**Rolling shopping basket for supermarkets**

**Who needs it and why**
- Shoppers who buy too much for a hand basket and too little for a trolley.
- They take it from a stack, tow it round the shop, then lift it at the till.
- Staff collect the empties and stack them again.

**Volume**
- 100,000 a year.

**Load and capacity**
- At least 25 litres below the rim.
- 15 kg of goods, whether standing, towed or carried level in one hand. No lasting damage at 1.5 times that.
- Empty mass no more than 2 kg.

**Towing**
- Grip at least 800 mm above the floor with the basket upright.
- No more than 20 N at the grip tips the full basket onto its wheels.
- Only the wheels touch the floor when it is tipped 10 to 35°.
- The tow handle stays up by itself and stows with one hand, under no more than 40 N.
- Drawing the handle out doesn't lift an empty basket off the floor.
- Empty, with the tow handle left out, the basket stays standing on a 5° slope.

**Storage**
- Stowed size within 520 × 400 × 450 mm high.
- Ten nested empties stand no taller than 1.2 m, whichever way round each is put in.

**Surroundings**
- Indoors on tiled floors, at up to 1.2 m/s, for a few minutes at a time.
- Spills drain out, and staff can see the contents from outside.
- The front takes the shop's standard label, 150 × 95 mm.

The designer's answer:

**What the loads come to**

Fifteen kilograms is 150 N, and the basket may add 17 N. Towing sets the load on the pull handle. With the weight 83 mm in front of the axles and the grip 910 mm up the handle from them, tipping takes 167 × 83 / 910 = 15 N. I design for 25 N across the grip, over 1.5 times that. Carrying puts 83 N on each side of the carry handle.

**Nesting decides the walls**

Ten baskets in 1.2 m, each 404 mm high, leave (1,200 − 404) / 9 = 88 mm of pitch. I choose 76 mm, so ten stand 404 + 9 × 76 = 1,088 mm high. The walls taper 8.5° and are 2.5 mm thick, which leaves 76 × sin 8.5° − 2.5 = 8.7 mm between nested walls.

The tapered walls alone would wedge together, so eight gussets under the rim act as stops. They land on the raised rear rim and on the folded carry handle, which lies flush with it.

The pull handle has to nest too. Its sleeves lean 9.5° within the rear wall, so those of neighbouring baskets lie 76 × sin 9.5° = 12.5 mm apart. A steeper wall holds more, but at 5° a 12 mm sleeve needs a pitch of 138 mm, and ten baskets would stand over 1.6 m.

**Reaching 800 mm from a low basket**

A single-stage handle is simpler. In a basket of the full 450 mm it has about 420 mm of leg. Keeping 115 mm of that in the wall puts the grip at only 750 mm. It reaches 800 mm if the hold shrinks to about 60 mm, but each leg then presses on the rim with 12.5 × 420 / 60 = 88 N, where two stages press with about 60 N and reach over 100 mm higher.

I use two stages. The sleeves rise 245 mm on rails in the rear wall, and a bow rises 280 mm out of the sleeves. The top of the grip then stands 921 mm above the floor.

The bow is 8 mm aluminium rod, 6061-T6. Each leg takes 12.5 N at 297 mm above its guide, so the stress is 12.5 × 297 / 50 = 74 MPa, under a third of yield. Steel would add about 0.22 kg, centred some 130 mm behind the axles when drawn out, where it works against standing on a slope.

The sleeve is a flat 6063-T6 extrusion, 21 × 12 mm, with a groove in each edge for the rails. A 16 mm round tube needs a 97 mm pitch and breaks the stack limit. A 12 mm one fits, but has no room for grooves. At the rim the flat sleeve sees 12.5 × 516 / 300 = 22 MPa. Each sleeve presses on the rim with about 60 N, so the rear wall folds inward beside the sleeves and the rear rim has a zigzag of braces inside.

**Holding the handle up without a button**

Only about 3 N has to be held. A button lock would need a release rod, bolt and spring in each leg. Instead, two sprung fingers on each leg's plug click into holes in the sleeve, and two latches on each sleeve's slider click over blocks on the wall. A push on the grip overrides them. Plug, slider and bush are acetal, which slides and springs well.

**Carrying level and folding away**

A fixed arch over the basket would prevent nesting. A hinged handle folds onto a step in the front half of the rim, 20 mm deep. Its pivots are midway front to rear, so evenly spread goods hang level. The pins are moulded on. A bit on each passes its keyhole only at 55° of swing, where the handle carries nothing.

The handle is a polypropylene channel with its smooth web toward the fingers. With the load spread over a 90 mm hand, the bar sees 83 × (217 − 22) / 1,100 = 15 MPa.

**Wheels that stay out of the goods**

The wheels are 34 mm across, under closed arches. A 50 mm wheel would turn a third slower on its axle, but would stand 16 mm higher into the goods. Each wheel is a polypropylene hub with a moulded TPE tyre. Two steel stub axles weigh about 19 g together; a 6 mm through axle would weigh about 64 g.

With 83 N on a 6 × 16 mm bearing, the pressure is 0.86 MPa. At 1.2 m/s the bore slides at 0.21 m/s, so PV is 0.18 MPa·m/s. Polypropylene can take that only greased and in short runs, which is the duty here; that it does isn't shown until the bore's heat and wear are measured.

**Making 100,000 a year**

The body is one injection moulding in polypropylene, so no joint lies between floor and carry pivots. Four slides form the side slots, which show the contents and take about 0.14 kg out of the walls. Slots in the floor drain it. The melt enters through the soles of the two front feet, where the sprues can be clipped flush. The price is a long flow, estimated at 640 mm, and a line where the two fronts meet, kept on the middle plane away from the carry pivots.

The other plastic pieces are also injection moulded, with grip and tyre moulded directly onto bow and hub. The bow is bent soft, drilled, aged and anodised. Sleeves are sawn from extrusion, drilled and anodised. Axles are cold headed and zinc plated.

The bought parts are two 3 × 12 mm spring pins (ISO 8752) and two 4 mm E-clips (DIN 6799). The shop adds its own label.

**Putting it together**

Each greased axle goes through its wheel, is pressed to its shoulder in the body and gets its clip. Bushes are threaded onto the bow's legs, plugs are pinned to the ends, and the sleeves slide over the plugs until the bushes snap in. The sleeves go down through the rim onto their rails, and snap onto sliders set in the foot of each slot. Last, the carry handle is held at 55° and its pins are sprung into the keyholes.

**Check against the brief**

*Size and capacity.* Stowed size is met at 464 × 354 × 404 mm. Capacity is met: about 860 cm² at mid-depth over 36 cm gives 31 litres to the front step, or roughly 30 after the folds. Mass is estimated below 1.75 kg, so that is met, to be confirmed by weighing. The stack is met at 1,088 mm, either way round. The label is met, with a blank panel of 159 × 117 mm. Drainage and view are met by the slots.

*Strength.* 15 kg standing, towed and carried, and 1.5 times that, are to be tested. The carry handle is the tightest: about 22 MPa at 1.5 times, against roughly 25 MPa at yield. Hanging level is met for evenly spread goods.

*Towing.* Grip height is met at 921 mm, and tipping force at 15 N with the goods spread evenly; goods packed toward the front raise it. Ground clearance is met, with about 12 mm under the body from 10 to 35°.

*Handle forces.* Holding itself up, and stowing under 40 N, are to be tested; I estimate 20 to 34 N. Drawing out is to be tested and is the thinnest margin: up to 6.6 N for the lower stage, where an empty basket's wheels lift at about 6.8 N. Two estimates that close settle nothing, so the latches must be made thinner to drag less. The 5° slope is to be tested: the basket should tip back only at about 8.5°, or 6.5° if the carry handle is raised too. It will probably roll before that, though: at 5° the slope pulls with 9% of the weight, and the plain feet carry only about a tenth of it. They need soles that grip, or the wheels more drag, to be worked out before release.

*Weak spots I accept.* The pull handle is springy: under 25 N the grip gives an estimated 38 mm, plus about 8 mm of slack. The wheels have 0.6 mm of end float. The greased hubs won't stand continuous running, and their wear at 1.2 m/s is to be tested. The body's warp has to be proven on first mouldings.

design.py (build123d, millimetres) builds the pieces and their assembly, and ends with product, the parts list, where each made piece names the folder of its shop programs. Its other words: bodies: what moves as one, the first standing still; joins: how the copies of a body hold; joints: a tree, each at 0 in the pose drawn; holds_by: the pair that keeps a setting, or hand, or load; stops: copies that meet at the end of a range; followers: pushed along until they touch; rolls: how it runs on the floor; order: each copy with the way it comes from, and how far; show: about six seconds of the product at work; along: threaded on before the wire is fixed; limbs: a latch, tab or flap that bends as part of its piece; carries: the load of its use; yearly: how many are made in a year; spec: the ratings, loads, sizes and flows of such a product; turn: leaves its place by turning.

FILE: design.py
"""Rolling shopping basket of the 34-litre class with a folding carry handle and a two-stage pull handle."""
from functools import cache
from itertools import pairwise, product as product_of
from math import atan2, cos, degrees, radians, sin, tan

from build123d import *


# Body. A plan is (corner x, corner y, bow of the ends, bow of the sides, corner radius).
WALL, TAPER, DRAFT = 2.5, 8.5, 0.5
FLOOR_Z, SKIRT_Z, STEP_Z, RIM_Z = 22, 364, 384, 404
TUB_PLAN, BILGE_R = (146, 93, 15, 6, 18), 15
RIM_PLAN, SKIRT_DRAFT, RIM_EDGE_R = (187, 166, 45, 11, 55), 2, 3
STEP_END_Y = 12
SCOOP_W, SCOOP_Z, SCOOP_ANGLE, SCOOP_R = 96, 369, 60, 12  # leaves 19 mm for the fingers under the stowed grip
NEST_PITCH = 76  # leaves 8.7 between the walls of nested baskets, which nothing on a wall exceeds
SLOT_W, SLOT_PITCH = 11, 17
SHORT_ROW, LONG_ROWS, TOP_ROW = (65, 25), ((114, 54), (193, 54)), (272, 58)  # lower edge, height
GUSSET_X, END_GUSSET_AT, END_GUSSET_ANGLE, GUSSET_T = 149, (203, 114), 28, 3
GUSSET_Z = RIM_Z - NEST_PITCH  # the gussets are the nest stops
BRACES = ((114, 157, -64), (132, 155, 60), (163, 148, -72), (180, 141, 35))  # x, y and angle
RIB_PLAN, RIB_Z, RIB_T = (133, 79, 12, 5, 16), 15, 2
FOOT_X, FOOT_Y, FOOT_R, FOOT_T = 101, 42, 10, 3.5
DIRT_HOLE_Y, DIRT_HOLE_Z, DIRT_HOLE = -57, 30, (38, 9)
FLOOR_SLOT, FLOOR_PITCH, FLOOR_REACH = (26, 7), (40, 19), 124

# Wheels
WHEEL_D, WHEEL_W, WHEEL_Y = 34, 10, 83
HUB_D, HUB_L, WHEEL_PLAY, ARCH_R = 28, 16, 0.3, 19.5
HOUSING_X, HOUSING_L, HOUSING_D = 125, 27, 10
AXLE_D, SHANK_D, SHOULDER, AXLE_TIP, AXLE_HEAD = 6, 5, 1, 3, (10, 2)
CLIP_BORE, CLIP_D, CLIP_T = 4, 9, 0.7  # DIN 6799
SEAT_D, HUB_BORE = SHANK_D - 0.08, AXLE_D + 0.2  # the bore is greased
AXLE_Z = WHEEL_D / 2
JOURNAL_L, SHANK_L, GROOVE_AT = HUB_L + 2 * WHEEL_PLAY, HOUSING_L + AXLE_TIP, HOUSING_L + 0.2

# Carry handle
CARRY_PLAN, CARRY_H, CARRY_WEB, CARRY_FLANGE = (179, 146, 38, 4, 50), RIM_Z - STEP_Z, 4, (3.8, 4.4)  # flange: at edge and root
PIVOT_D, PIVOT_HOLE = 10, 10.3
BIT_W, BIT_R, BIT_T, BIT_ANGLE = 3.5, 7, 3, 55  # each pin's bit passes its keyhole at this angle of the handle only
LUG_T, LUG_GAP, LUG_FRONT = 4.5, 0.5, 26
GATE_Y, DIMPLE_D, DIMPLE_H = -161, 10, 1  # its gate, on the bar's neutral axis, and the dimple under it in the rim
PIVOT_Z = STEP_Z + CARRY_H / 2
CARRY_X = CARRY_PLAN[0] + CARRY_PLAN[2]
LUG_X = CARRY_X - LUG_GAP - LUG_T

# Pull handle. Heights are measured along the rails. The sleeves are flat and run within the rear wall,
# so that those of nested baskets pass each other: NEST_PITCH x sin(LEAN) is 12.5.
RAIL_X, RAIL_Y, LEAN = 81, 87.6, 9.5
TUBE_W, TUBE_D, TUBE_R, TUBE_L = 21, 12, 2, 353
ROD_D, BEND_R, LEG_L = 8, 16, 352
GRIP_L, GRIP_D, GRIP_END_D, GRIP_NOSE = 114, 16, 13, 7
LOWER_STROKE, UPPER_STROKE = 245, 280
BORE_W, BORE_D, WAIST, GROOVE_W, PROFILE_R = 13, 10, 15, 5.3, 0.4  # the sleeve's section
RAIL_FOOT, RAIL_T, RAIL_SLOT, SIDE_DRAFT = 26, GROOVE_W - 0.3, WAIST + 0.4, 4
FOLD_Y, FOLD_W, FOLD_D, FOLD_T, FOLD_TURN, FLANK, LAND_W = 94, 72, 7, 3.2, 2.5, 60, 48
GUARD_X, GUARD_T = 21, 2.6
INSERT_W, INSERT_D, POST_W, ROOT_R = BORE_W - 0.2, BORE_D - 0.15, 6, 0.5  # what fits inside the sleeve
RING, HEAD, ARM_T, SLIT, PEG_AT, BARB = 1.5, 2.5, 1.2, 1.5, 5.8, 0.75  # the anchors of bush and slider
BUSH_L, BUSH_BORE, FLANGE_T = 22, ROD_D + 0.2, 2
PLUG_L, PLUG_RING, PLUG_FLOOR, PLUG_BORE = 33, 10, 2, ROD_D + 0.1
PLUG_W, PLUG_D = BORE_W - 0.3, BORE_D - 0.3  # it runs in the bore as extruded and anodised
SLIDER_L, SLIDER_POST, SLIDER_H, WING_T, WING_H = 18, 4, 3, 3, 6
HOLE_D, FINGER_T, FINGER_TIP, FINGER_AT, DETENT, DETENT_W = 5, 1.5, 0.9, 28, 0.85, 2.2  # the upper stage's catch
LATCH_X, LATCH_L, LATCH_D, LATCH_T, LATCH_TIP, CATCH = 15.2, 23, 4.8, 2.7, 1.7, 1.7  # the lower stage's catch
HOLD_ANGLE, RELEASE_ANGLE, LATCH_ANGLE, RAMP_TOP = 60, 12.5, 60, 85
PIN_D, PIN_L, PIN_AT, KEY_X = 3, 12, 4.5, 30
TUBE_FOOT = RAIL_FOOT + SLIDER_H + LOWER_STROKE
PLUG_FOOT = TUBE_FOOT + SLIDER_L + UPPER_STROKE
LEG_FOOT = PLUG_FOOT + PLUG_FLOOR
SLEEVE_HOLES = [PEG_AT, SLIDER_L + FINGER_AT, SLIDER_L + FINGER_AT + UPPER_STROKE, TUBE_L - PEG_AT]
GUIDE_W, GUIDE_GAP = TUBE_W + 0.8, 0.2  # the opening in the rim
GUIDE_Y = RAIL_Y + STEP_Z * tan(radians(LEAN)) + TUBE_D / 2 + 0.6

SIDES = (-1, 1)
UP = (Align.CENTER, Align.CENTER, Align.MIN)
BASE = (Align.CENTER, Align.MIN)


def slope(angle):
    return tan(radians(angle))


def rail(side, height=0):
    """A place on the axis of the left (-1) or right (1) sleeve, or midway between them (0)."""
    return Location((side * RAIL_X, RAIL_Y, 0), (-LEAN, 0, 0)) * Pos(0, 0, height)


def plan(size, grow=0):
    """A rectangle with bowed sides and round corners, grown evenly all round."""
    x, y, end_bow, side_bow, radius = size
    with BuildSketch() as outline:
        with BuildLine():
            SagittaArc((x, y), (x, -y), end_bow)
            SagittaArc((x, -y), (-x, -y), side_bow)
            SagittaArc((-x, -y), (-x, y), end_bow)
            SagittaArc((-x, y), (x, y), side_bow)
        make_face()
        fillet(outline.vertices(), radius)
    with BuildSketch() as grown:
        with BuildLine():
            for arc in outline.edges():
                ThreePointArc(*[arc @ t + (arc @ t - arc.arc_center).normalized() * grow for t in (0, 0.5, 1)])
        make_face()
    return grown.sketch


def drafted(sketch, height, angle):
    """The sketch extruded along its normal (against it if height is negative), narrowing by the angle."""
    solids = []
    for face in sketch.faces():
        base = Plane(face) if height > 0 else -Plane(face)
        prism = Solid.extrude(face, base.z_dir * abs(height))
        solids.append(prism.draft([f for f in prism.faces() if abs(f.normal_at().dot(base.z_dir)) < 0.5], base, angle))
    return Part(solids)


def stack(size, *levels):
    """A solid through one plan at several (height, growth) levels."""
    with BuildPart() as solid:
        for (z0, grow0), (z1, grow1) in pairwise(levels):
            add(drafted(Pos(0, 0, z0) * plan(size, grow0), z1 - z0, degrees(atan2(grow0 - grow1, z1 - z0))))
    return solid.part


@cache
def tub(inset, top):
    """The basket as a full solid. Its rear wall folds inward beside each sleeve, which stiffens the rails
    and keeps the goods off them."""
    bottom, deepen, reach = FLOOR_Z + inset, inset * FOLD_T / WALL, 2 * FOLD_D
    widen = 2 * deepen / sin(radians(FLANK))
    levels = [(z, (z - FLOOR_Z) * slope(TAPER) - inset / cos(radians(TAPER))) for z in (bottom, top)]
    with BuildPart() as solid:
        add(stack(TUB_PLAN, *levels))
        fillet(solid.edges().group_by(Axis.Z)[0], BILGE_R - inset)
        with BuildSketch(*[Plane(Location((side * RAIL_X, FOLD_Y, 0), (-TAPER, 0, -side * FOLD_TURN))) for side in SIDES]):
            with Locations((0, FOLD_D)):
                Trapezoid(FOLD_W + 2 * reach / slope(FLANK) + widen, reach + deepen, FLANK, rotation=180, align=BASE)
        extrude(amount=2 * RIM_Z, mode=Mode.SUBTRACT)
        with BuildSketch(*[Plane(rail(side)) for side in SIDES]):
            with Locations((0, FOLD_T - RAIL_T / 2 - reach)):
                Trapezoid(LAND_W + 2 * reach / slope(FLANK) - widen, reach - deepen, FLANK, align=BASE)
        extrude(amount=2 * RIM_Z)
        with Locations((0, 0, bottom)):
            Box(600, 600, top - bottom, align=UP, mode=Mode.INTERSECT)
    return solid.part


@cache
def rim(inset):
    """The rim as a full slab, stepped down for the carry handle and notched for the bow."""
    top = RIM_Z - inset
    with BuildPart() as slab:
        add(stack(RIM_PLAN, (SKIRT_Z, -inset), (top, -inset - (top - SKIRT_Z) * slope(SKIRT_DRAFT))))
        if not inset:
            fillet(slab.edges().group_by(Axis.Z)[-1], RIM_EDGE_R)
        with BuildSketch(Plane.XY.offset(STEP_Z - inset), mode=Mode.PRIVATE) as step:
            with Locations((0, STEP_END_Y + inset)):
                Rectangle(600, 300, align=(Align.CENTER, Align.MAX))
        add(drafted(step.sketch, RIM_Z - SKIRT_Z, -1), mode=Mode.SUBTRACT)
        with BuildSketch(Plane.XY.offset(STEP_Z - inset)):  # clears the gate scar of the folded handle
            with Locations((0, GATE_Y)):
                Circle((DIMPLE_D + inset) / 2)
        extrude(amount=-DIMPLE_H, taper=45, mode=Mode.SUBTRACT)
        with BuildSketch(Plane.XY.offset(STEP_Z - inset), mode=Mode.PRIVATE) as notch:
            Rectangle(2 * (RAIL_X + inset + 1) + GUIDE_W, 250, align=BASE)
        backing = Plane(rail(0) * Pos(0, TUBE_D / 2 + GUIDE_GAP + inset) * Rot(90, 0, 0))  # the sleeves lean on this face
        add(drafted(notch.sketch, RIM_Z - SKIRT_Z, -1).split(backing), mode=Mode.SUBTRACT)
        with BuildSketch(Plane.XZ) as scoop:
            with Locations((0, SCOOP_Z)):
                Trapezoid(SCOOP_W + 120 / slope(SCOOP_ANGLE), 60, SCOOP_ANGLE, rotation=180, align=(Align.CENTER, Align.MAX))
            fillet(scoop.vertices(), SCOOP_R)
            offset(amount=inset)
        extrude(amount=-250, mode=Mode.SUBTRACT)
    return slab.part


def gussets():
    """Webs under the rim. Those at the corners stand on the basket below, whichever way it faces; three more box each sleeve in."""
    with BuildPart() as webs:
        with BuildSketch(Plane.XY.offset(RIM_Z), mode=Mode.PRIVATE) as roots:
            for u, v in product_of(SIDES, SIDES):
                with Locations((u * END_GUSSET_AT[0], v * END_GUSSET_AT[1])):
                    Rectangle(60, GUSSET_T, rotation=u * v * END_GUSSET_ANGLE)
                with Locations((u * GUSSET_X, v * 150), (u * RAIL_X + v * GUARD_X, 150)):
                    Rectangle(GUSSET_T, 66)
            with Locations(*[(side * RAIL_X, GUIDE_Y) for side in SIDES]):
                Rectangle(2 * GUARD_X, GUSSET_T, align=BASE)
        add(drafted(roots.sketch, GUSSET_Z - RIM_Z, DRAFT))
        for side, (x, y, angle) in product_of(SIDES, BRACES):  # a zigzag inside the rear rim keeps the pull handle from twisting it
            with BuildSketch(Plane.XY.offset(RIM_Z), mode=Mode.PRIVATE) as brace:
                with Locations((side * x, y)):
                    Rectangle(42, RIB_T, rotation=side * angle)
            add(drafted(brace.sketch, SKIRT_Z + 1 - RIM_Z, DRAFT))
        under = stack(RIM_PLAN, (GUSSET_Z, -12), (GUSSET_Z + 6, -8), (SKIRT_Z, -WALL))
        add(rim(WALL) + under, mode=Mode.INTERSECT)
    return webs.part


def underframe():
    """The rib round the floor, which deepens into two feet."""
    lean, end = FLOOR_Z * slope(1), WHEEL_Y - ARCH_R + 3
    with BuildSketch(Plane.YZ) as side_view:
        with BuildLine():
            FilletPolyline((-100, 0), (-FOOT_Y - 16, 0), (-FOOT_Y, RIB_Z), (end, RIB_Z), radius=FOOT_R)
            Polyline((end, RIB_Z), (end, FLOOR_Z + 1), (-100, FLOOR_Z + 1), (-100, 0))
        make_face()
    with BuildSketch(Plane.XZ) as arch:
        with BuildLine():
            FilletPolyline((0, RIB_Z), (FOOT_X, RIB_Z), (FOOT_X + 12, 0), (FOOT_X + 22, 0), radius=FOOT_R)
            Polyline((FOOT_X + 22, 0), (FOOT_X + 22, -1), (0, -1), (0, RIB_Z))
        make_face()
        mirror(about=Plane.YZ)
    with BuildPart() as frame:
        add(stack(RIB_PLAN, (0, -lean), (FLOOR_Z, 0)))
        add(stack(RIB_PLAN, (0, lean - FOOT_T), (FLOOR_Z, -FOOT_T)), mode=Mode.SUBTRACT)
        extrude(side_view.sketch, amount=200, both=True, mode=Mode.INTERSECT)
        extrude(arch.sketch, amount=100, both=True, mode=Mode.SUBTRACT)
        with BuildPart():  # floor ribs
            with BuildSketch(Plane.XY.offset(FLOOR_Z + 2), mode=Mode.PRIVATE) as ribs:
                with Locations((0, WHEEL_Y - CLIP_D)):
                    Rectangle(2 * HOUSING_X, RIB_T)
                    with GridLocations(FLOOR_PITCH[0], 0, 6, 1):
                        Rectangle(RIB_T, 190, align=(Align.CENTER, Align.MAX))
            add(drafted(ribs.sketch, RIB_Z - FLOOR_Z - 1, 1))
            rear_half = Pos(0, WHEEL_Y) * Box(2 * HOUSING_X, WHEEL_Y, SKIRT_Z, mode=Mode.PRIVATE)
            add(stack(RIB_PLAN, (0, -FOOT_T / 2), (STEP_Z, 0)) + rear_half, mode=Mode.INTERSECT)
    return frame.part


def housing():
    """The right axle housing, and the closed arch that keeps the goods off its wheel."""
    with BuildPart() as boss:
        with BuildSketch(Plane.YZ.offset(HOUSING_X)):
            with Locations((WHEEL_Y, AXLE_Z)):
                Circle(HOUSING_D / 2)
                Trapezoid(HOUSING_D + 1, FLOOR_Z + BILGE_R - AXLE_Z, 88.5, rotation=180, align=(Align.CENTER, Align.MAX))
        extrude(amount=-HOUSING_L)
        add(tub(WALL / 2, STEP_Z), mode=Mode.SUBTRACT)
        with BuildPart():
            with Locations(Plane((HOUSING_X - WALL, WHEEL_Y, AXLE_Z), z_dir=(1, 0, 0)).rotated((0, -1, 0))):
                Cone(ARCH_R + WALL, ARCH_R + WALL + 0.5, 40, align=UP)
            add(tub(WALL / 2, STEP_Z), mode=Mode.INTERSECT)
    return boss.part


def housing_cores():
    """Pockets that core the axle housings out from above."""
    with BuildPart() as cores:
        with BuildSketch(Plane.XY.offset(AXLE_Z + HOUSING_D / 2)):
            with GridLocations(2 * (HOUSING_X - 1) - HOUSING_L, 0, 2, 1):
                with Locations((0, WHEEL_Y - 1)):
                    Rectangle(HOUSING_L - 7, SHANK_D)
        extrude(amount=BILGE_R, taper=-1)
    return cores.part


def wheel_room():
    """The hollow of the right wheel's arch, and its axle's seat, which runs through the housing."""
    with BuildPart() as cut:
        with Locations(Plane((HOUSING_X, WHEEL_Y, AXLE_Z), z_dir=(1, 0, 0))):
            Cone(ARCH_R, ARCH_R + 1, 40, align=UP)
            Cone(SEAT_D / 2, AXLE_D / 2, SHOULDER, align=(Align.CENTER, Align.CENTER, Align.MAX))
            Cylinder(SEAT_D / 2, 2 * SHANK_L)
    return cut.part


def rails():
    """On each land: a pair of rails for the sleeve's grooves, and on each side a guard rib and a track that ends in a block.
    The slider's latches climb the tracks' ramps, drag along them and click over the blocks, under which its wings stop."""
    land, proud, inner, rib = FOLD_T - RAIL_T / 2 - 0.5, TUBE_D / 2, GUIDE_W / 2, LATCH_X - RIB_T
    top = TUBE_FOOT + LATCH_L
    with BuildPart() as one:
        with BuildSketch(Plane.XZ.offset(-land), mode=Mode.PRIVATE) as block:
            Polygon((rib, TUBE_FOOT - 5), (LATCH_X, TUBE_FOOT - 5), (LATCH_X, top), (rib, top), align=None)
        add(drafted(block.sketch, land - proud, DRAFT))
        split(bisect_by=Plane(Location((0, proud, TUBE_FOOT), (LEAN + DRAFT, 0, 0))))
        with BuildSketch(Plane.XZ.offset(-land), mode=Mode.PRIVATE) as track:
            Polygon((inner, RAIL_FOOT), (LATCH_X, RAMP_TOP), (LATCH_X, top), (rib, top), (rib, RAMP_TOP - 5), (inner, RAMP_TOP - 5),
                    align=None)
        add(drafted(track.sketch, land - RAIL_T / 2, DRAFT))
        mirror(about=Plane.YZ)
        with BuildSketch():
            with Locations((0, land)):
                Trapezoid(GUIDE_W + 1, RAIL_T / 2 - land, 90 - SIDE_DRAFT, align=BASE)
                with GridLocations(2 * GUARD_X, 0, 2, 1):
                    Trapezoid(GUARD_T, proud - land, 90 - SIDE_DRAFT, align=BASE)
        extrude(amount=RIM_Z)
    with BuildPart() as both:
        with Locations(*map(rail, SIDES)):
            add(one.part)
        with Locations((0, 0, FLOOR_Z)):
            Box(600, 600, STEP_Z - FLOOR_Z, align=UP, mode=Mode.INTERSECT)
    return both.part


def slots(long_columns, short_columns, top_columns):
    """The four rows of slots in one wall; columns count from its middle, to both sides. The top row leaves a panel for a label."""
    def row(columns, z):
        return Locations(*[(column * SLOT_PITCH, z) for column in sorted({side * c for c in columns for side in SIDES})])

    with BuildSketch() as pattern:
        with row(top_columns, TOP_ROW[0]):
            Rectangle(SLOT_W, TOP_ROW[1], align=BASE)
        fillet(pattern.vertices().group_by(Axis.Y)[-1], 4.5)
        for z, height in LONG_ROWS:
            with row(long_columns, z):
                Rectangle(SLOT_W, height, align=BASE)
        with row(short_columns, SHORT_ROW[0]):
            Rectangle(SLOT_W, SHORT_ROW[1], align=BASE)
    return pattern.sketch


def vents():
    front = slots(range(8), (1, 3, 5, 7), (5, 6, 7))
    rear = slots((0.5, 1.5), (1,), (0.5, 1.5))
    end = slots(range(5), (1, 3), (3, 4))
    with BuildPart() as bars:
        for pattern, turn, reach in ((front, 0, 148), (end, 90, 208), (rear, 180, 148), (end, 270, 208)):
            add(drafted(Rot(0, 0, turn) * (Plane.XZ.offset(reach) * pattern), -55, DRAFT))
        with BuildSketch(Plane.XY.offset(FLOOR_Z)) as floor:
            grid = GridLocations(*FLOOR_PITCH, 7, 7).local_locations
            with Locations(*[at for at in grid if at.position.length < FLOOR_REACH]):
                Rectangle(*FLOOR_SLOT)
            chamfer(floor.vertices(), 2)
        extrude(amount=WALL)
    return bars.part


def keyholes():
    """The carry handle's pivot holes."""
    with BuildPart() as holes:
        with BuildSketch(Plane.YZ):
            with Locations((0, PIVOT_Z)):
                Circle(PIVOT_HOLE / 2)
                RectangleRounded(BIT_R + 0.5, BIT_W + 0.6, 1, rotation=-BIT_ANGLE, align=(Align.MIN, Align.CENTER))
        extrude(amount=CARRY_X + 1, both=True)
    return holes.part


@cache
def make_body():
    with BuildPart() as body:
        add(rim(0))
        add(rim(WALL), mode=Mode.SUBTRACT)
        add([gussets(), tub(0, SKIRT_Z), tub(0, RIM_Z - 1) & rim(0)])
        add(tub(WALL, RIM_Z + 1), mode=Mode.SUBTRACT)

        # feet, dirt holes and wheel seats
        add([underframe(), housing(), housing().mirror(Plane.YZ)])
        with BuildSketch(Plane.YZ.offset(TUB_PLAN[0] + TUB_PLAN[2]), mode=Mode.PRIVATE) as oval:
            with Locations((DIRT_HOLE_Y, DIRT_HOLE_Z)):
                SlotOverall(*DIRT_HOLE)
        dirt_hole = drafted(oval.sketch, -25, DRAFT)
        add([dirt_hole, dirt_hole.mirror(Plane.YZ)], mode=Mode.SUBTRACT)
        add([housing_cores(), wheel_room(), wheel_room().mirror(Plane.YZ)], mode=Mode.SUBTRACT)

        # an opening in the rim and a slot down the wall for each sleeve, with a lead-in on the rails
        with Locations(*[(side * RAIL_X, GUIDE_Y, STEP_Z - WALL) for side in SIDES]):
            Box(GUIDE_W, TUBE_D / 2, WALL, align=(Align.CENTER, Align.MAX, Align.MIN), mode=Mode.SUBTRACT)
        add(rails())
        with BuildSketch(*[Plane(rail(side, RAIL_FOOT)) for side in SIDES]):
            Trapezoid(RAIL_SLOT + (RAIL_T + 1) * slope(SIDE_DRAFT) * 2, RAIL_T + 1, 90 - SIDE_DRAFT, rotation=180)
        extrude(amount=RIM_Z, mode=Mode.SUBTRACT)
        with Locations(*[rail(side, STEP_Z / cos(radians(LEAN))) * Pos(0, -RAIL_T / 2) for side in SIDES]):
            Box(GUIDE_W, 2, 6, rotation=(-25, 0, 0), mode=Mode.SUBTRACT)

        # lugs for the carry handle, which rise from the end walls and join the raised rim
        with BuildPart():
            root, rear = STEP_Z - 6, STEP_END_Y + 2
            with BuildSketch(Plane.YZ) as lug:
                Polygon((rear + 0.4, root), (rear, RIM_Z), (-PIVOT_D - 3, RIM_Z), (-LUG_FRONT, root), align=None)
                fillet(lug.vertices().group_by(Axis.Y)[-1].sort_by(Axis.X)[0], 10)
            extrude(amount=CARRY_X, both=True)
            add(stack(CARRY_PLAN, (root, 0.1 - LUG_GAP), (RIM_Z, -0.15 - LUG_GAP)), mode=Mode.INTERSECT)
            with BuildSketch(Plane.XY.offset(root)):
                Rectangle(2 * LUG_X, 4 * LUG_FRONT)
            extrude(amount=2 * CARRY_H, taper=-DRAFT, mode=Mode.SUBTRACT)
        add(keyholes(), mode=Mode.SUBTRACT)
        add(vents(), mode=Mode.SUBTRACT)
    return body.part


def pin_cores():
    """The hollows of the carry handle's pins."""
    floor, mouth = LUG_X - 1, CARRY_X + CARRY_WEB + 1
    with BuildPart() as cores:
        with BuildSketch():
            Polygon((floor, 0), (floor, 2.3), (mouth, 2.5), (mouth, 0), align=None)
        revolve(axis=Axis.X)
        mirror(about=Plane.YZ)
    return cores.part

def make_carry_handle():
    """A channel section, open outward, with the pivot axis along x."""
    half, (edge, root) = CARRY_H / 2, CARRY_FLANGE
    with BuildPart() as handle:
        add(stack(RIM_PLAN, (-half, -0.8), (0, -0.5), (half, -0.8)))
        fillet(handle.edges().group_by(Axis.Z)[-1], 2)
        add(stack(CARRY_PLAN, (-half, 0.3), (0, 0), (half, 0.3)), mode=Mode.SUBTRACT)
        fillet([face.inner_wires()[0].edges()[k] for face in handle.faces().filter_by(Plane.XY) for k in range(8)], 3)
        with BuildSketch(Plane.YZ):
            Circle(half)
            Rectangle(200, 2 * CARRY_H, align=(Align.MAX, Align.CENTER))
        extrude(amount=250, both=True, mode=Mode.INTERSECT)
        with BuildPart(mode=Mode.SUBTRACT):  # the groove
            with BuildSketch(Plane.XY.offset(edge - half)):
                Polygon((-250, -200), (250, -200), (250, 6.4), (0, 1), (-250, 6.4), align=None)
            extrude(amount=CARRY_H - 2 * edge)
            add(stack(CARRY_PLAN, (edge - half, 32), (root - half, CARRY_WEB), (half - root, CARRY_WEB), (half - edge, 32)), mode=Mode.SUBTRACT)
            with BuildSketch(mode=Mode.PRIVATE) as ribs:  # ties the flanges where the raised handle meets the rim
                with Locations((CARRY_X, -STEP_END_Y)):
                    Trapezoid(3, 20, 88.5, rotation=-90, align=BASE)
                mirror(about=Plane.YZ)
            extrude(ribs.sketch, amount=half, both=True, mode=Mode.SUBTRACT)
        with BuildPart():  # pins, each with a bit that lies behind its lug
            neck, tip, radius = LUG_X - 0.4, LUG_X - 0.4 - BIT_T, PIVOT_D / 2
            with BuildSketch():
                Polygon((CARRY_X + 2, 0), (CARRY_X + 2, radius), (tip + 1, radius), (tip, radius - 1), (tip, 0), align=None)
            revolve(axis=Axis.X)
            with BuildSketch():
                Polygon((neck, radius - 1.5), (neck, BIT_R), (tip + 1.5, BIT_R), (tip, radius - 1.5), align=None)
            extrude(amount=BIT_W / 2, both=True)
            mirror(about=Plane.YZ)
        add(pin_cores(), mode=Mode.SUBTRACT)
    return handle.part


def make_bow():
    with BuildPart() as bow:
        with BuildLine(Plane.XZ):
            FilletPolyline((-RAIL_X, 0), (-RAIL_X, LEG_L), (RAIL_X, LEG_L), (RAIL_X, 0), radius=BEND_R)
        with BuildSketch():
            with Locations((-RAIL_X, 0)):
                Circle(ROD_D / 2)
        sweep()
        chamfer(bow.edges().group_by(Axis.Z)[0], 0.5)
        with Locations((0, 0, PIN_AT)):
            Cylinder(PIN_D / 2, 3 * RAIL_X, rotation=(0, 90, 0), mode=Mode.SUBTRACT)
        with Locations(*[(side * KEY_X, 0, LEG_L) for side in SIDES]):  # the grip flows through these, on the neutral axis
            Cylinder(PIN_D / 2, GRIP_D, rotation=(90, 0, 0), mode=Mode.SUBTRACT)
    return bow.part


def make_grip():
    """A slim barrel whose noses taper down to the rod."""
    end, rod = GRIP_L / 2, ROD_D / 2
    with BuildPart() as grip:
        with BuildSketch():
            with BuildLine():
                barrel = ThreePointArc((GRIP_NOSE - end, GRIP_END_D / 2), (0, GRIP_D / 2), (end - GRIP_NOSE, GRIP_END_D / 2))
                Polyline(barrel @ 1, (end, rod + 1), (end, rod), (-end, rod), (-end, rod + 1), barrel @ 0)
            make_face()
        revolve(axis=Axis.X)
        with GridLocations(2 * KEY_X, 0, 2, 1):
            Cylinder(PIN_D / 2, ROD_D + 1, rotation=(90, 0, 0))
    return grip.part


def sleeve_section():
    """A flat tube with a groove in each edge, which runs on a rail."""
    with BuildSketch() as section:
        RectangleRounded(TUBE_W, TUBE_D, TUBE_R)
        with GridLocations(TUBE_W, 0, 2, 1):
            Rectangle(TUBE_W - WAIST, GROOVE_W, mode=Mode.SUBTRACT)
        Rectangle(BORE_W, BORE_D, mode=Mode.SUBTRACT)
        fillet([v for v in section.vertices() if abs(v.Y) < GROOVE_W / 2 + 0.1 or abs(v.X) < WAIST / 2], PROFILE_R)
    return section.sketch


def make_sleeve():
    with BuildPart() as sleeve:
        extrude(sleeve_section(), amount=TUBE_L)
        with Locations(*[(0, 0, z) for z in SLEEVE_HOLES]):  # for pegs and detents
            Cylinder(HOLE_D / 2, TUBE_W, rotation=(0, 90, 0), mode=Mode.SUBTRACT)
    return sleeve.part


def insert(profile, nose, way, width=INSERT_W, depth=INSERT_D):
    """A piece that enters the sleeve, from its front view. Its corners are cut back,
    and the end at height nose, which leads the way (+1 or -1), is tapered."""
    with BuildPart() as piece:
        add(drafted(profile, depth / 2, DRAFT))
        mirror(about=Plane.XZ)
        with BuildPart(mode=Mode.INTERSECT) as envelope:
            with BuildSketch(Plane.XY.offset(nose)) as section:
                Rectangle(width + 0.1, depth + 0.1)
                chamfer(section.vertices(), 0.7)
            extrude(amount=-way * 2 * PLUG_L)
            end = envelope.faces().sort_by(Axis.Z)[-1 if way > 0 else 0]
            chamfer(end.edges(), 0.4, 1.5, reference=end)
    return piece.part


def anchor(length, post):
    """What holds a bush or slider in the sleeve: a ring on z = 0, a post and a head, whose arms point back to the
    sleeve's end, so that a pull drives their ramped pegs deeper into its holes."""
    half = INSERT_W / 2
    radius, root, top, z = HOLE_D / 2 - 0.3, half - 0.3, BORE_W / 2 + BARB, PEG_AT + 0.2  # 0.5 to spare at the catch
    with BuildSketch(Plane.XZ) as profile:
        Polygon((0, -1), (half, -1), (half, RING), (post / 2, RING), (post / 2, length - HEAD), (half - ARM_T, length - HEAD),
                (half - ARM_T, RING + SLIT), (half, RING + SLIT), (half, length), (0, length), align=None)
        fillet(profile.vertices().group_by(Axis.Y)[-2], ROOT_R)
        mirror(about=Plane.YZ)
    with BuildPart() as core:
        with BuildSketch(Plane.XZ):
            Polygon((root, z - radius), (top, z - radius), (top, z - 1), (root, z + radius + 1), align=None)
        extrude(amount=HOLE_D, both=True)
        with Locations((0, 0, z)):
            Cylinder(radius, TUBE_W, rotation=(0, 90, 0), mode=Mode.INTERSECT)
        mirror(about=Plane.YZ)
        add(insert(profile.sketch, length, 1))
    return core.part


def leg_bore(diameter, z):
    """A bore that is narrowest at z and widens upward by half the usual draft."""
    with BuildPart() as bore:
        with Locations((0, 0, z)):
            Cone(diameter / 2, diameter / 2 + 60 * slope(DRAFT / 2), 60, align=UP)
    return bore.part


def pin_hole():
    """The plug's cross hole."""
    return Pos(0, 0, PLUG_FLOOR + PIN_AT) * Cylinder(PIN_D / 2 + 0.02, 80, rotation=(0, 90, 0), mode=Mode.PRIVATE)


def make_bush():
    """Guides a leg in its sleeve's mouth, and stops the plug."""
    with BuildPart() as bush:
        add(anchor(BUSH_L, POST_W))
        with BuildSketch():
            RectangleRounded(WAIST, TUBE_D, 1)
        extrude(amount=-FLANGE_T)
        add(leg_bore(BUSH_BORE, -FLANGE_T), mode=Mode.SUBTRACT)
    return bush.part


def make_plug():
    """Seats on a leg's end and guides it in the sleeve. Its two fingers hold the bow up."""
    half, post, tip, radius = PLUG_W / 2, POST_W / 2, FINGER_AT + HOLE_D / 2 + 0.5, HOLE_D / 2 - 0.05
    with BuildSketch(Plane.XZ) as profile:  # ring, tapered fingers and the post that meets the bush
        Polygon((0, 0), (half, 0), (half, tip), (half - FINGER_TIP, tip), (half - FINGER_T, PLUG_RING), (post, PLUG_RING),
                (post, PLUG_L), (0, PLUG_L), align=None)
        fillet(profile.vertices().group_by(Axis.Y)[1], ROOT_R)
        mirror(about=Plane.YZ)
    with BuildPart() as detent:  # narrow, so that the hole's edge rides on its ramp; steep below and shallow above
        Cone(radius + 0.3 / slope(HOLD_ANGLE), radius - DETENT / slope(HOLD_ANGLE), DETENT + 0.3, align=UP)
        split(bisect_by=Plane(Location((radius - 0.6, 0, 0.3), (0, RELEASE_ANGLE, 0))), keep=Keep.BOTTOM)
        Box(2 * HOLE_D, DETENT_W, HOLE_D, mode=Mode.INTERSECT)
    with BuildPart() as plug:
        with Locations(Plane((BORE_W / 2 - 0.3, 0, FINGER_AT + 0.2), x_dir=(0, 0, 1), z_dir=(1, 0, 0))):  # 0.25 to spare at the catch
            add(detent.part)
        mirror(about=Plane.YZ)
        add(insert(profile.sketch, 0, -1, PLUG_W, PLUG_D))
        add([leg_bore(PLUG_BORE, PLUG_FLOOR), pin_hole()], mode=Mode.SUBTRACT)
    return plug.part


def make_slider():
    """Closes a sleeve's foot. Its wings stop the lower stage, and the two latches on them hold it up."""
    back, inner, rise = TUBE_D / 2, LATCH_X + 0.3, 1 / slope(LATCH_ANGLE)
    nose, nose_z = LATCH_X - CATCH, LATCH_L + CATCH * rise
    with BuildPart() as slider:
        with BuildSketch(Plane.YZ):  # the wings' top lies level, like the blocks that it meets
            Polygon((back, 0), (back - WING_T, -WING_T * slope(LEAN + DRAFT)), (back - WING_T, 0.1 - WING_H), (back, -WING_H), align=None)
        extrude(amount=inner + LATCH_T / 2, dir=(1, 0, 0))
        with BuildSketch(Plane.XZ.offset(-back), mode=Mode.PRIVATE) as latch:
            Polygon((inner, -WING_H), (inner + LATCH_T, -WING_H), (inner + LATCH_T, 0), (inner + LATCH_TIP, nose_z + 4), (inner, nose_z + 4),
                    (nose, nose_z + 2), (nose, nose_z), (inner, LATCH_L - 0.3 * rise), align=None)
        add(drafted(latch.sketch, LATCH_D, DRAFT))
        mirror(about=Plane.YZ)
        with BuildSketch(Plane.XZ.offset(-back), mode=Mode.PRIVATE) as base:
            Rectangle(WAIST, SLIDER_H, align=(Align.CENTER, Align.MAX))
        add(drafted(base.sketch, TUBE_D, DRAFT))
        add(anchor(SLIDER_L, SLIDER_POST))
        with Locations((0, 0, SLIDER_L)):  # clears the gate scar of the plug, which stops on this face
            Box(3, TUBE_D, 1, mode=Mode.SUBTRACT)
    return slider.part


def make_spring_pin():
    """ISO 8752, 3 x 12: pins a plug to its leg."""
    with BuildPart() as pin:
        Cylinder(PIN_D / 2, PIN_L)
        Cylinder(PIN_D / 2 - 0.6, PIN_L, mode=Mode.SUBTRACT)
        Box(PIN_D, 0.4, PIN_L, align=(Align.MIN, Align.CENTER, Align.CENTER), mode=Mode.SUBTRACT)
    return pin.part


def make_hub():
    """Its boss stands proud of the tyre on both sides, and takes the side thrust."""
    half, end, bore, outer = WHEEL_W / 2, HUB_L / 2, HUB_BORE / 2, HUB_D / 2
    with BuildPart() as hub:
        with BuildSketch(Plane.XZ):  # boss, web and rim, with a ridge that keys the tyre
            Polygon((bore, 0), (outer + 0.8, 0), (outer + 0.7, 1), (outer, 1.2), (outer - 0.1, half), (outer - 2, half),
                    (outer - 2.2, 1.2), (bore + 2.3, 1.2), (bore + 2, end), (bore + 0.08, end), align=None)
            mirror(about=Plane.XZ)
        revolve(axis=Axis.Z)
    return hub.part


def make_tyre():
    with BuildPart() as tyre:
        Cylinder(WHEEL_D / 2, WHEEL_W)
        fillet(tyre.edges().filter_by(GeomType.CIRCLE), 2)
        Cylinder(HUB_D / 2 - 1, WHEEL_W, mode=Mode.SUBTRACT)
        add(make_hub(), mode=Mode.SUBTRACT)
    return tyre.part


def make_axle():
    """Its shoulder seats on z = 0, in the mouth of the housing, which sets the wheel's end play."""
    # A rolled knurl raises the shank to 5.3, which keeps it from turning; the shank is drawn plain
    with BuildPart() as axle:
        with BuildSketch(Plane.XZ) as profile:
            shank, head, top = SHANK_D / 2, AXLE_HEAD[0] / 2, JOURNAL_L + AXLE_HEAD[1]
            Polygon((0, -SHANK_L), (shank - 0.5, -SHANK_L), (shank, 0.5 - SHANK_L), (shank, -SHOULDER), (AXLE_D / 2, 0),
                    (AXLE_D / 2, JOURNAL_L), (head, JOURNAL_L), (head, top), (0, top), align=None)
            fillet(profile.vertices().group_by(Axis.Y)[-1].sort_by(Axis.X)[-1], 0.8)
            with Locations((CLIP_BORE / 2, -GROOVE_AT)):
                Rectangle(shank, CLIP_T + 0.05, align=(Align.MIN, Align.MAX), mode=Mode.SUBTRACT)
        revolve(axis=Axis.Z)
    return axle.part


def make_clip():
    """DIN 6799, 4: keeps an axle in its housing."""
    with BuildPart() as clip:
        with BuildSketch():
            Circle(CLIP_D / 2)
            Circle(CLIP_BORE / 2, mode=Mode.SUBTRACT)
            Rectangle(CLIP_D, CLIP_BORE - 0.6, align=(Align.MAX, Align.CENTER), mode=Mode.SUBTRACT)
        extrude(amount=CLIP_T)
    return clip.part


if __name__ == "__main__":
    sleeve, bush, plug, slider, pin = make_sleeve(), make_bush(), make_plug(), make_slider(), make_spring_pin()
    hub, tyre, axle, clip = make_hub(), make_tyre(), make_axle(), make_clip()
    seats = [Plane((side * HOUSING_X, WHEEL_Y, AXLE_Z), x_dir=(0, 0, -1), z_dir=(side, 0, 0)).location for side in SIDES]
    wheels = [seat * Pos(0, 0, JOURNAL_L / 2) for seat in seats]
    assembly = Compound(children=[
        Location((0, 0, 0)) * make_body(),  # Body-1
        Location((0, 0, PIVOT_Z)) * make_carry_handle(),  # Carry handle-1
        rail(0, LEG_FOOT) * make_bow(),  # Bow-1
        rail(0, LEG_FOOT + LEG_L) * make_grip(),  # Grip-1
        *[rail(side, TUBE_FOOT) * sleeve for side in SIDES],  # Sleeve
        *[rail(side, TUBE_FOOT + TUBE_L) * Rot(180, 0, 0) * bush for side in SIDES],  # Bush
        *[rail(side, TUBE_FOOT) * slider for side in SIDES],  # Slider
        *[rail(side, PLUG_FOOT) * plug for side in SIDES],  # Plug
        *[rail(side, LEG_FOOT + PIN_AT) * Rot(0, 90, 0) * pin for side in SIDES],  # Spring pin
        *[place * hub for place in wheels],  # Wheel hub
        *[place * tyre for place in wheels],  # Tyre
        *[seat * axle for seat in seats],  # Axle
        *[seat * Pos(0, 0, -GROOVE_AT - CLIP_T) * clip for seat in seats],  # E-clip
    ])

ALONG_RAIL = [0, sin(radians(LEAN)), cos(radians(LEAN))]
DOWN_RAIL = [-v for v in ALONG_RAIL]
OFF_RAIL = [0, cos(radians(LEAN)), -sin(radians(LEAN))]
COPIES = ((1, -1), (2, 1))  # number and side of each left and right copy
CATCHES = [(f"{n}{letter}", n, side, hand) for n, side in COPIES for letter, hand in zip("ab", SIDES)]  # two on each copy
CARRY_SWING, LATCH_BEND, FINGER_BEND = 100, 4.6, 3.5  # degrees
RATED_LOAD = 150  # newtons: 15 kg of goods
TIPPING_FORCE = 25  # newtons across the grip: over 1.5 times the 15 N that tip the loaded basket onto its wheels
FLOOR_MIDDLE = [FLOOR_PITCH[0] / 2, 0, FLOOR_Z + WALL]  # the goods' weight is spread over the whole floor


def on_rail(side, height, x=0):
    return list((rail(side, height) * Pos(x, 0, 0)).position)


def limb_box(hand, inner, bottom, top):
    """The room to the left or right of a plug's or slider's middle in which its spring stands."""
    low, high = sorted((hand * inner, hand * GUARD_X))
    return [[low, -TUBE_D, bottom], [high, TUBE_D, top]]


product = {
    "name": "Rolling shopping basket",
    "yearly": 100000,
    "pieces": {
        "Body": {"folder": "body", "material": "PP", "finish": "#0f9a16 plastic"},
        "Carry handle": {"folder": "carry_handle", "material": "PP", "finish": "black plastic"},
        "Bow": {"folder": "bow", "material": "aluminium 6061-T6", "finish": "black anodised"},
        "Grip": {"folder": "grip", "material": "PP", "finish": "black plastic"},
        "Sleeve": {"folder": "sleeve", "material": "aluminium 6063-T6", "finish": "black anodised"},
        "Bush": {"folder": "bush", "material": "acetal (POM)", "finish": "black plastic"},
        "Slider": {"folder": "slider", "material": "acetal (POM)", "finish": "black plastic"},
        "Plug": {"folder": "plug", "material": "acetal (POM)", "finish": "black plastic"},
        "Spring pin": {"bought": "spring pin ISO 8752 3x12", "material": "spring steel", "finish": "blackened steel", "grams": 0.4},
        "Wheel hub": {"folder": "wheel_hub", "material": "PP", "finish": "black plastic"},
        "Tyre": {"folder": "tyre", "material": "TPE", "finish": "#2a1c18 rubber"},
        "Axle": {"folder": "axle", "material": "cold-heading steel C10C", "finish": "black zinc"},
        "E-clip": {"bought": "DIN6799 4"},
    },
    "bodies": {
        "basket": ["Body-1", "Axle-1", "Axle-2", "E-clip-1", "E-clip-2"],
        "carry handle": ["Carry handle-1"],
        "sleeves": [f"{name}-{n}" for name in ("Sleeve", "Bush", "Slider") for n in (1, 2)],
        "bow": ["Bow-1", "Grip-1", "Plug-1", "Plug-2", "Spring pin-1", "Spring pin-2"],
        "left wheel": ["Wheel hub-1", "Tyre-1"],
        "right wheel": ["Wheel hub-2", "Tyre-2"],
    },
    "joins": [
        ["Grip-1", "Bow-1", "overmould"],
        *[[f"Axle-{n}", "Body-1", "press"] for n in (1, 2)],
        *[[f"Tyre-{n}", f"Wheel hub-{n}", "overmould"] for n in (1, 2)],
        *[[f"Spring pin-{n}", "Bow-1", "press"] for n in (1, 2)],
        *[[f"{name}-{n}", f"Sleeve-{n}", "snap"] for name in ("Bush", "Slider") for n in (1, 2)],
        ["Carry handle-1", "Body-1", "snap"],
    ],
    "joints": [
        # Four latches hold the lower stage, and four fingers the upper; one of each is named
        {"name": "lower stage", "type": "slide", "on": "basket", "moves": "sleeves", "at": on_rail(0, TUBE_FOOT), "axis": ALONG_RAIL,
         "range": [-LOWER_STROKE, 0], "holds_by": ["latch 1a", "Body-1"]},
        {"name": "upper stage", "type": "slide", "on": "sleeves", "moves": "bow", "at": on_rail(0, LEG_FOOT), "axis": ALONG_RAIL,
         "range": [-UPPER_STROKE, 0], "holds_by": ["finger 1a", "Sleeve-1"]},
        {"name": "carry", "type": "hinge", "on": "basket", "moves": "carry handle", "at": [0, 0, PIVOT_Z], "axis": [-1, 0, 0],
         "range": [0, CARRY_SWING], "holds_by": "hand"},
        *[{"name": name, "type": "hinge", "on": "basket", "moves": name, "at": [side * HOUSING_X, WHEEL_Y, AXLE_Z], "axis": [1, 0, 0]}
          for name, side in (("left wheel", -1), ("right wheel", 1))],
    ],
    "stops": [
        {"joint": "lower stage", "at": 0, "between": ["Slider-1", "Body-1"]},
        {"joint": "lower stage", "at": -LOWER_STROKE, "between": ["Slider-1", "Body-1"]},
        {"joint": "upper stage", "at": 0, "between": ["Plug-1", "Bush-1"]},
        {"joint": "upper stage", "at": -UPPER_STROKE, "between": ["Plug-1", "Slider-1"]},
        {"joint": "carry", "at": 0, "between": ["Carry handle-1", "Body-1"]},
        {"joint": "carry", "at": CARRY_SWING, "between": ["Carry handle-1", "Body-1"]},
    ],
    "limbs": [
        *[{"name": f"latch {name}", "of": f"Slider-{n}", "box": limb_box(hand, GUIDE_W / 2, 0.1, 2 * LATCH_L), "range": [0, LATCH_BEND],
           "at": on_rail(side, TUBE_FOOT, hand * (LATCH_X + LATCH_T / 2)), "axis": [hand * v for v in OFF_RAIL]} for name, n, side, hand in CATCHES],
        *[{"name": f"finger {name}", "of": f"Plug-{n}", "box": limb_box(hand, ROD_D / 2 + 0.4, PLUG_RING + ROOT_R, PLUG_L), "range": [0, FINGER_BEND],
           "at": on_rail(side, PLUG_FOOT + PLUG_RING, hand * (PLUG_W - FINGER_T) / 2), "axis": [-hand * v for v in OFF_RAIL]}
          for name, n, side, hand in CATCHES],
    ],
    "followers": [
        *[{"joint": f"latch {name}", "between": [f"latch {name}", "Body-1"], "toward": -1} for name, *_ in CATCHES],
        *[{"joint": f"finger {name}", "between": [f"finger {name}", f"Sleeve-{n}"], "toward": -1} for name, n, *_ in CATCHES],
    ],
    "rolls": {"along": [0, 1, 0], "wheels": [["left wheel", "Tyre-1"], ["right wheel", "Tyre-2"]]},
    "order": [
        {"put": ["Body-1"]},
        *[step for n, side in COPIES for step in (
            {"group": f"wheel {n}", "steps": [{"put": [f"Wheel hub-{n}"]}, {"put": [f"Tyre-{n}"], "from": [side, 0, 0], "travel": 15}]},
            {"put": [f"@wheel {n}"], "from": [side, 0, 0], "travel": 40},
            {"put": [f"Axle-{n}"], "from": [side, 0, 0], "travel": 60},
            {"put": [f"E-clip-{n}"], "from": [0, 0, -1], "travel": 20},
        )],
        {"group": "pull handle", "steps": [
            {"put": ["Bow-1"]},
            {"put": ["Grip-1"], "from": ALONG_RAIL, "travel": 20},
            {"put": ["Bush-1", "Bush-2"], "from": DOWN_RAIL, "travel": 60},
            {"put": ["Plug-1", "Plug-2"], "from": DOWN_RAIL, "travel": 30},
            *[{"put": [f"Spring pin-{n}"], "from": [side, 0, 0], "travel": 20} for n, side in COPIES],
            {"put": ["Sleeve-1", "Sleeve-2"], "from": DOWN_RAIL, "travel": 60},
        ]},
        {"put": ["@pull handle"], "from": ALONG_RAIL, "travel": 130},
        # Each slider is set into the foot of its slot, and the sleeves are pushed down onto them
        *[{"put": [f"Slider-{n}"], "path": [[LOWER_STROKE * v for v in DOWN_RAIL], [30 * v for v in OFF_RAIL]]} for n in (1, 2)],
        # Its legs are sprung 8 mm apart each, over the lugs, and snap back with their pins into the keyholes
        {"put": ["Carry handle-1"], "turn": {"at": [0, 0, PIVOT_Z], "axis": [-1, 0, 0], "angle": BIT_ANGLE}, "from": [0, 0, 1], "travel": 30},
    ],
    "show": [
        {"move": {"roll": 300}, "seconds": 1.2},
        {"move": {"upper stage": -UPPER_STROKE}, "seconds": 0.8},
        {"move": {"lower stage": -LOWER_STROKE}, "seconds": 0.8},
        {"move": {"carry": 90}, "seconds": 0.8},
        {"move": {"carry": 0}, "seconds": 0.6},
        {"move": {"upper stage": 0, "lower stage": 0}, "seconds": 1},
    ],
    "carries": [{"on": ["Body-1"], "newtons": RATED_LOAD, "at": FLOOR_MIDDLE}],
    "spec": {
        "size": [465, None, 925],
        "grams": 1750,
        "loads": [
            {"on": "Body-1", "newtons": RATED_LOAD, "way": [0, 0, -1], "at": FLOOR_MIDDLE},
            {"on": "Carry handle-1", "newtons": RATED_LOAD, "way": [0, -1, 0], "at": [0, -CARRY_PLAN[1] - CARRY_PLAN[3], PIVOT_Z]},
            {"on": "Grip-1", "newtons": TIPPING_FORCE, "way": OFF_RAIL, "at": on_rail(0, LEG_FOOT + LEG_L)},
        ],
    },
}
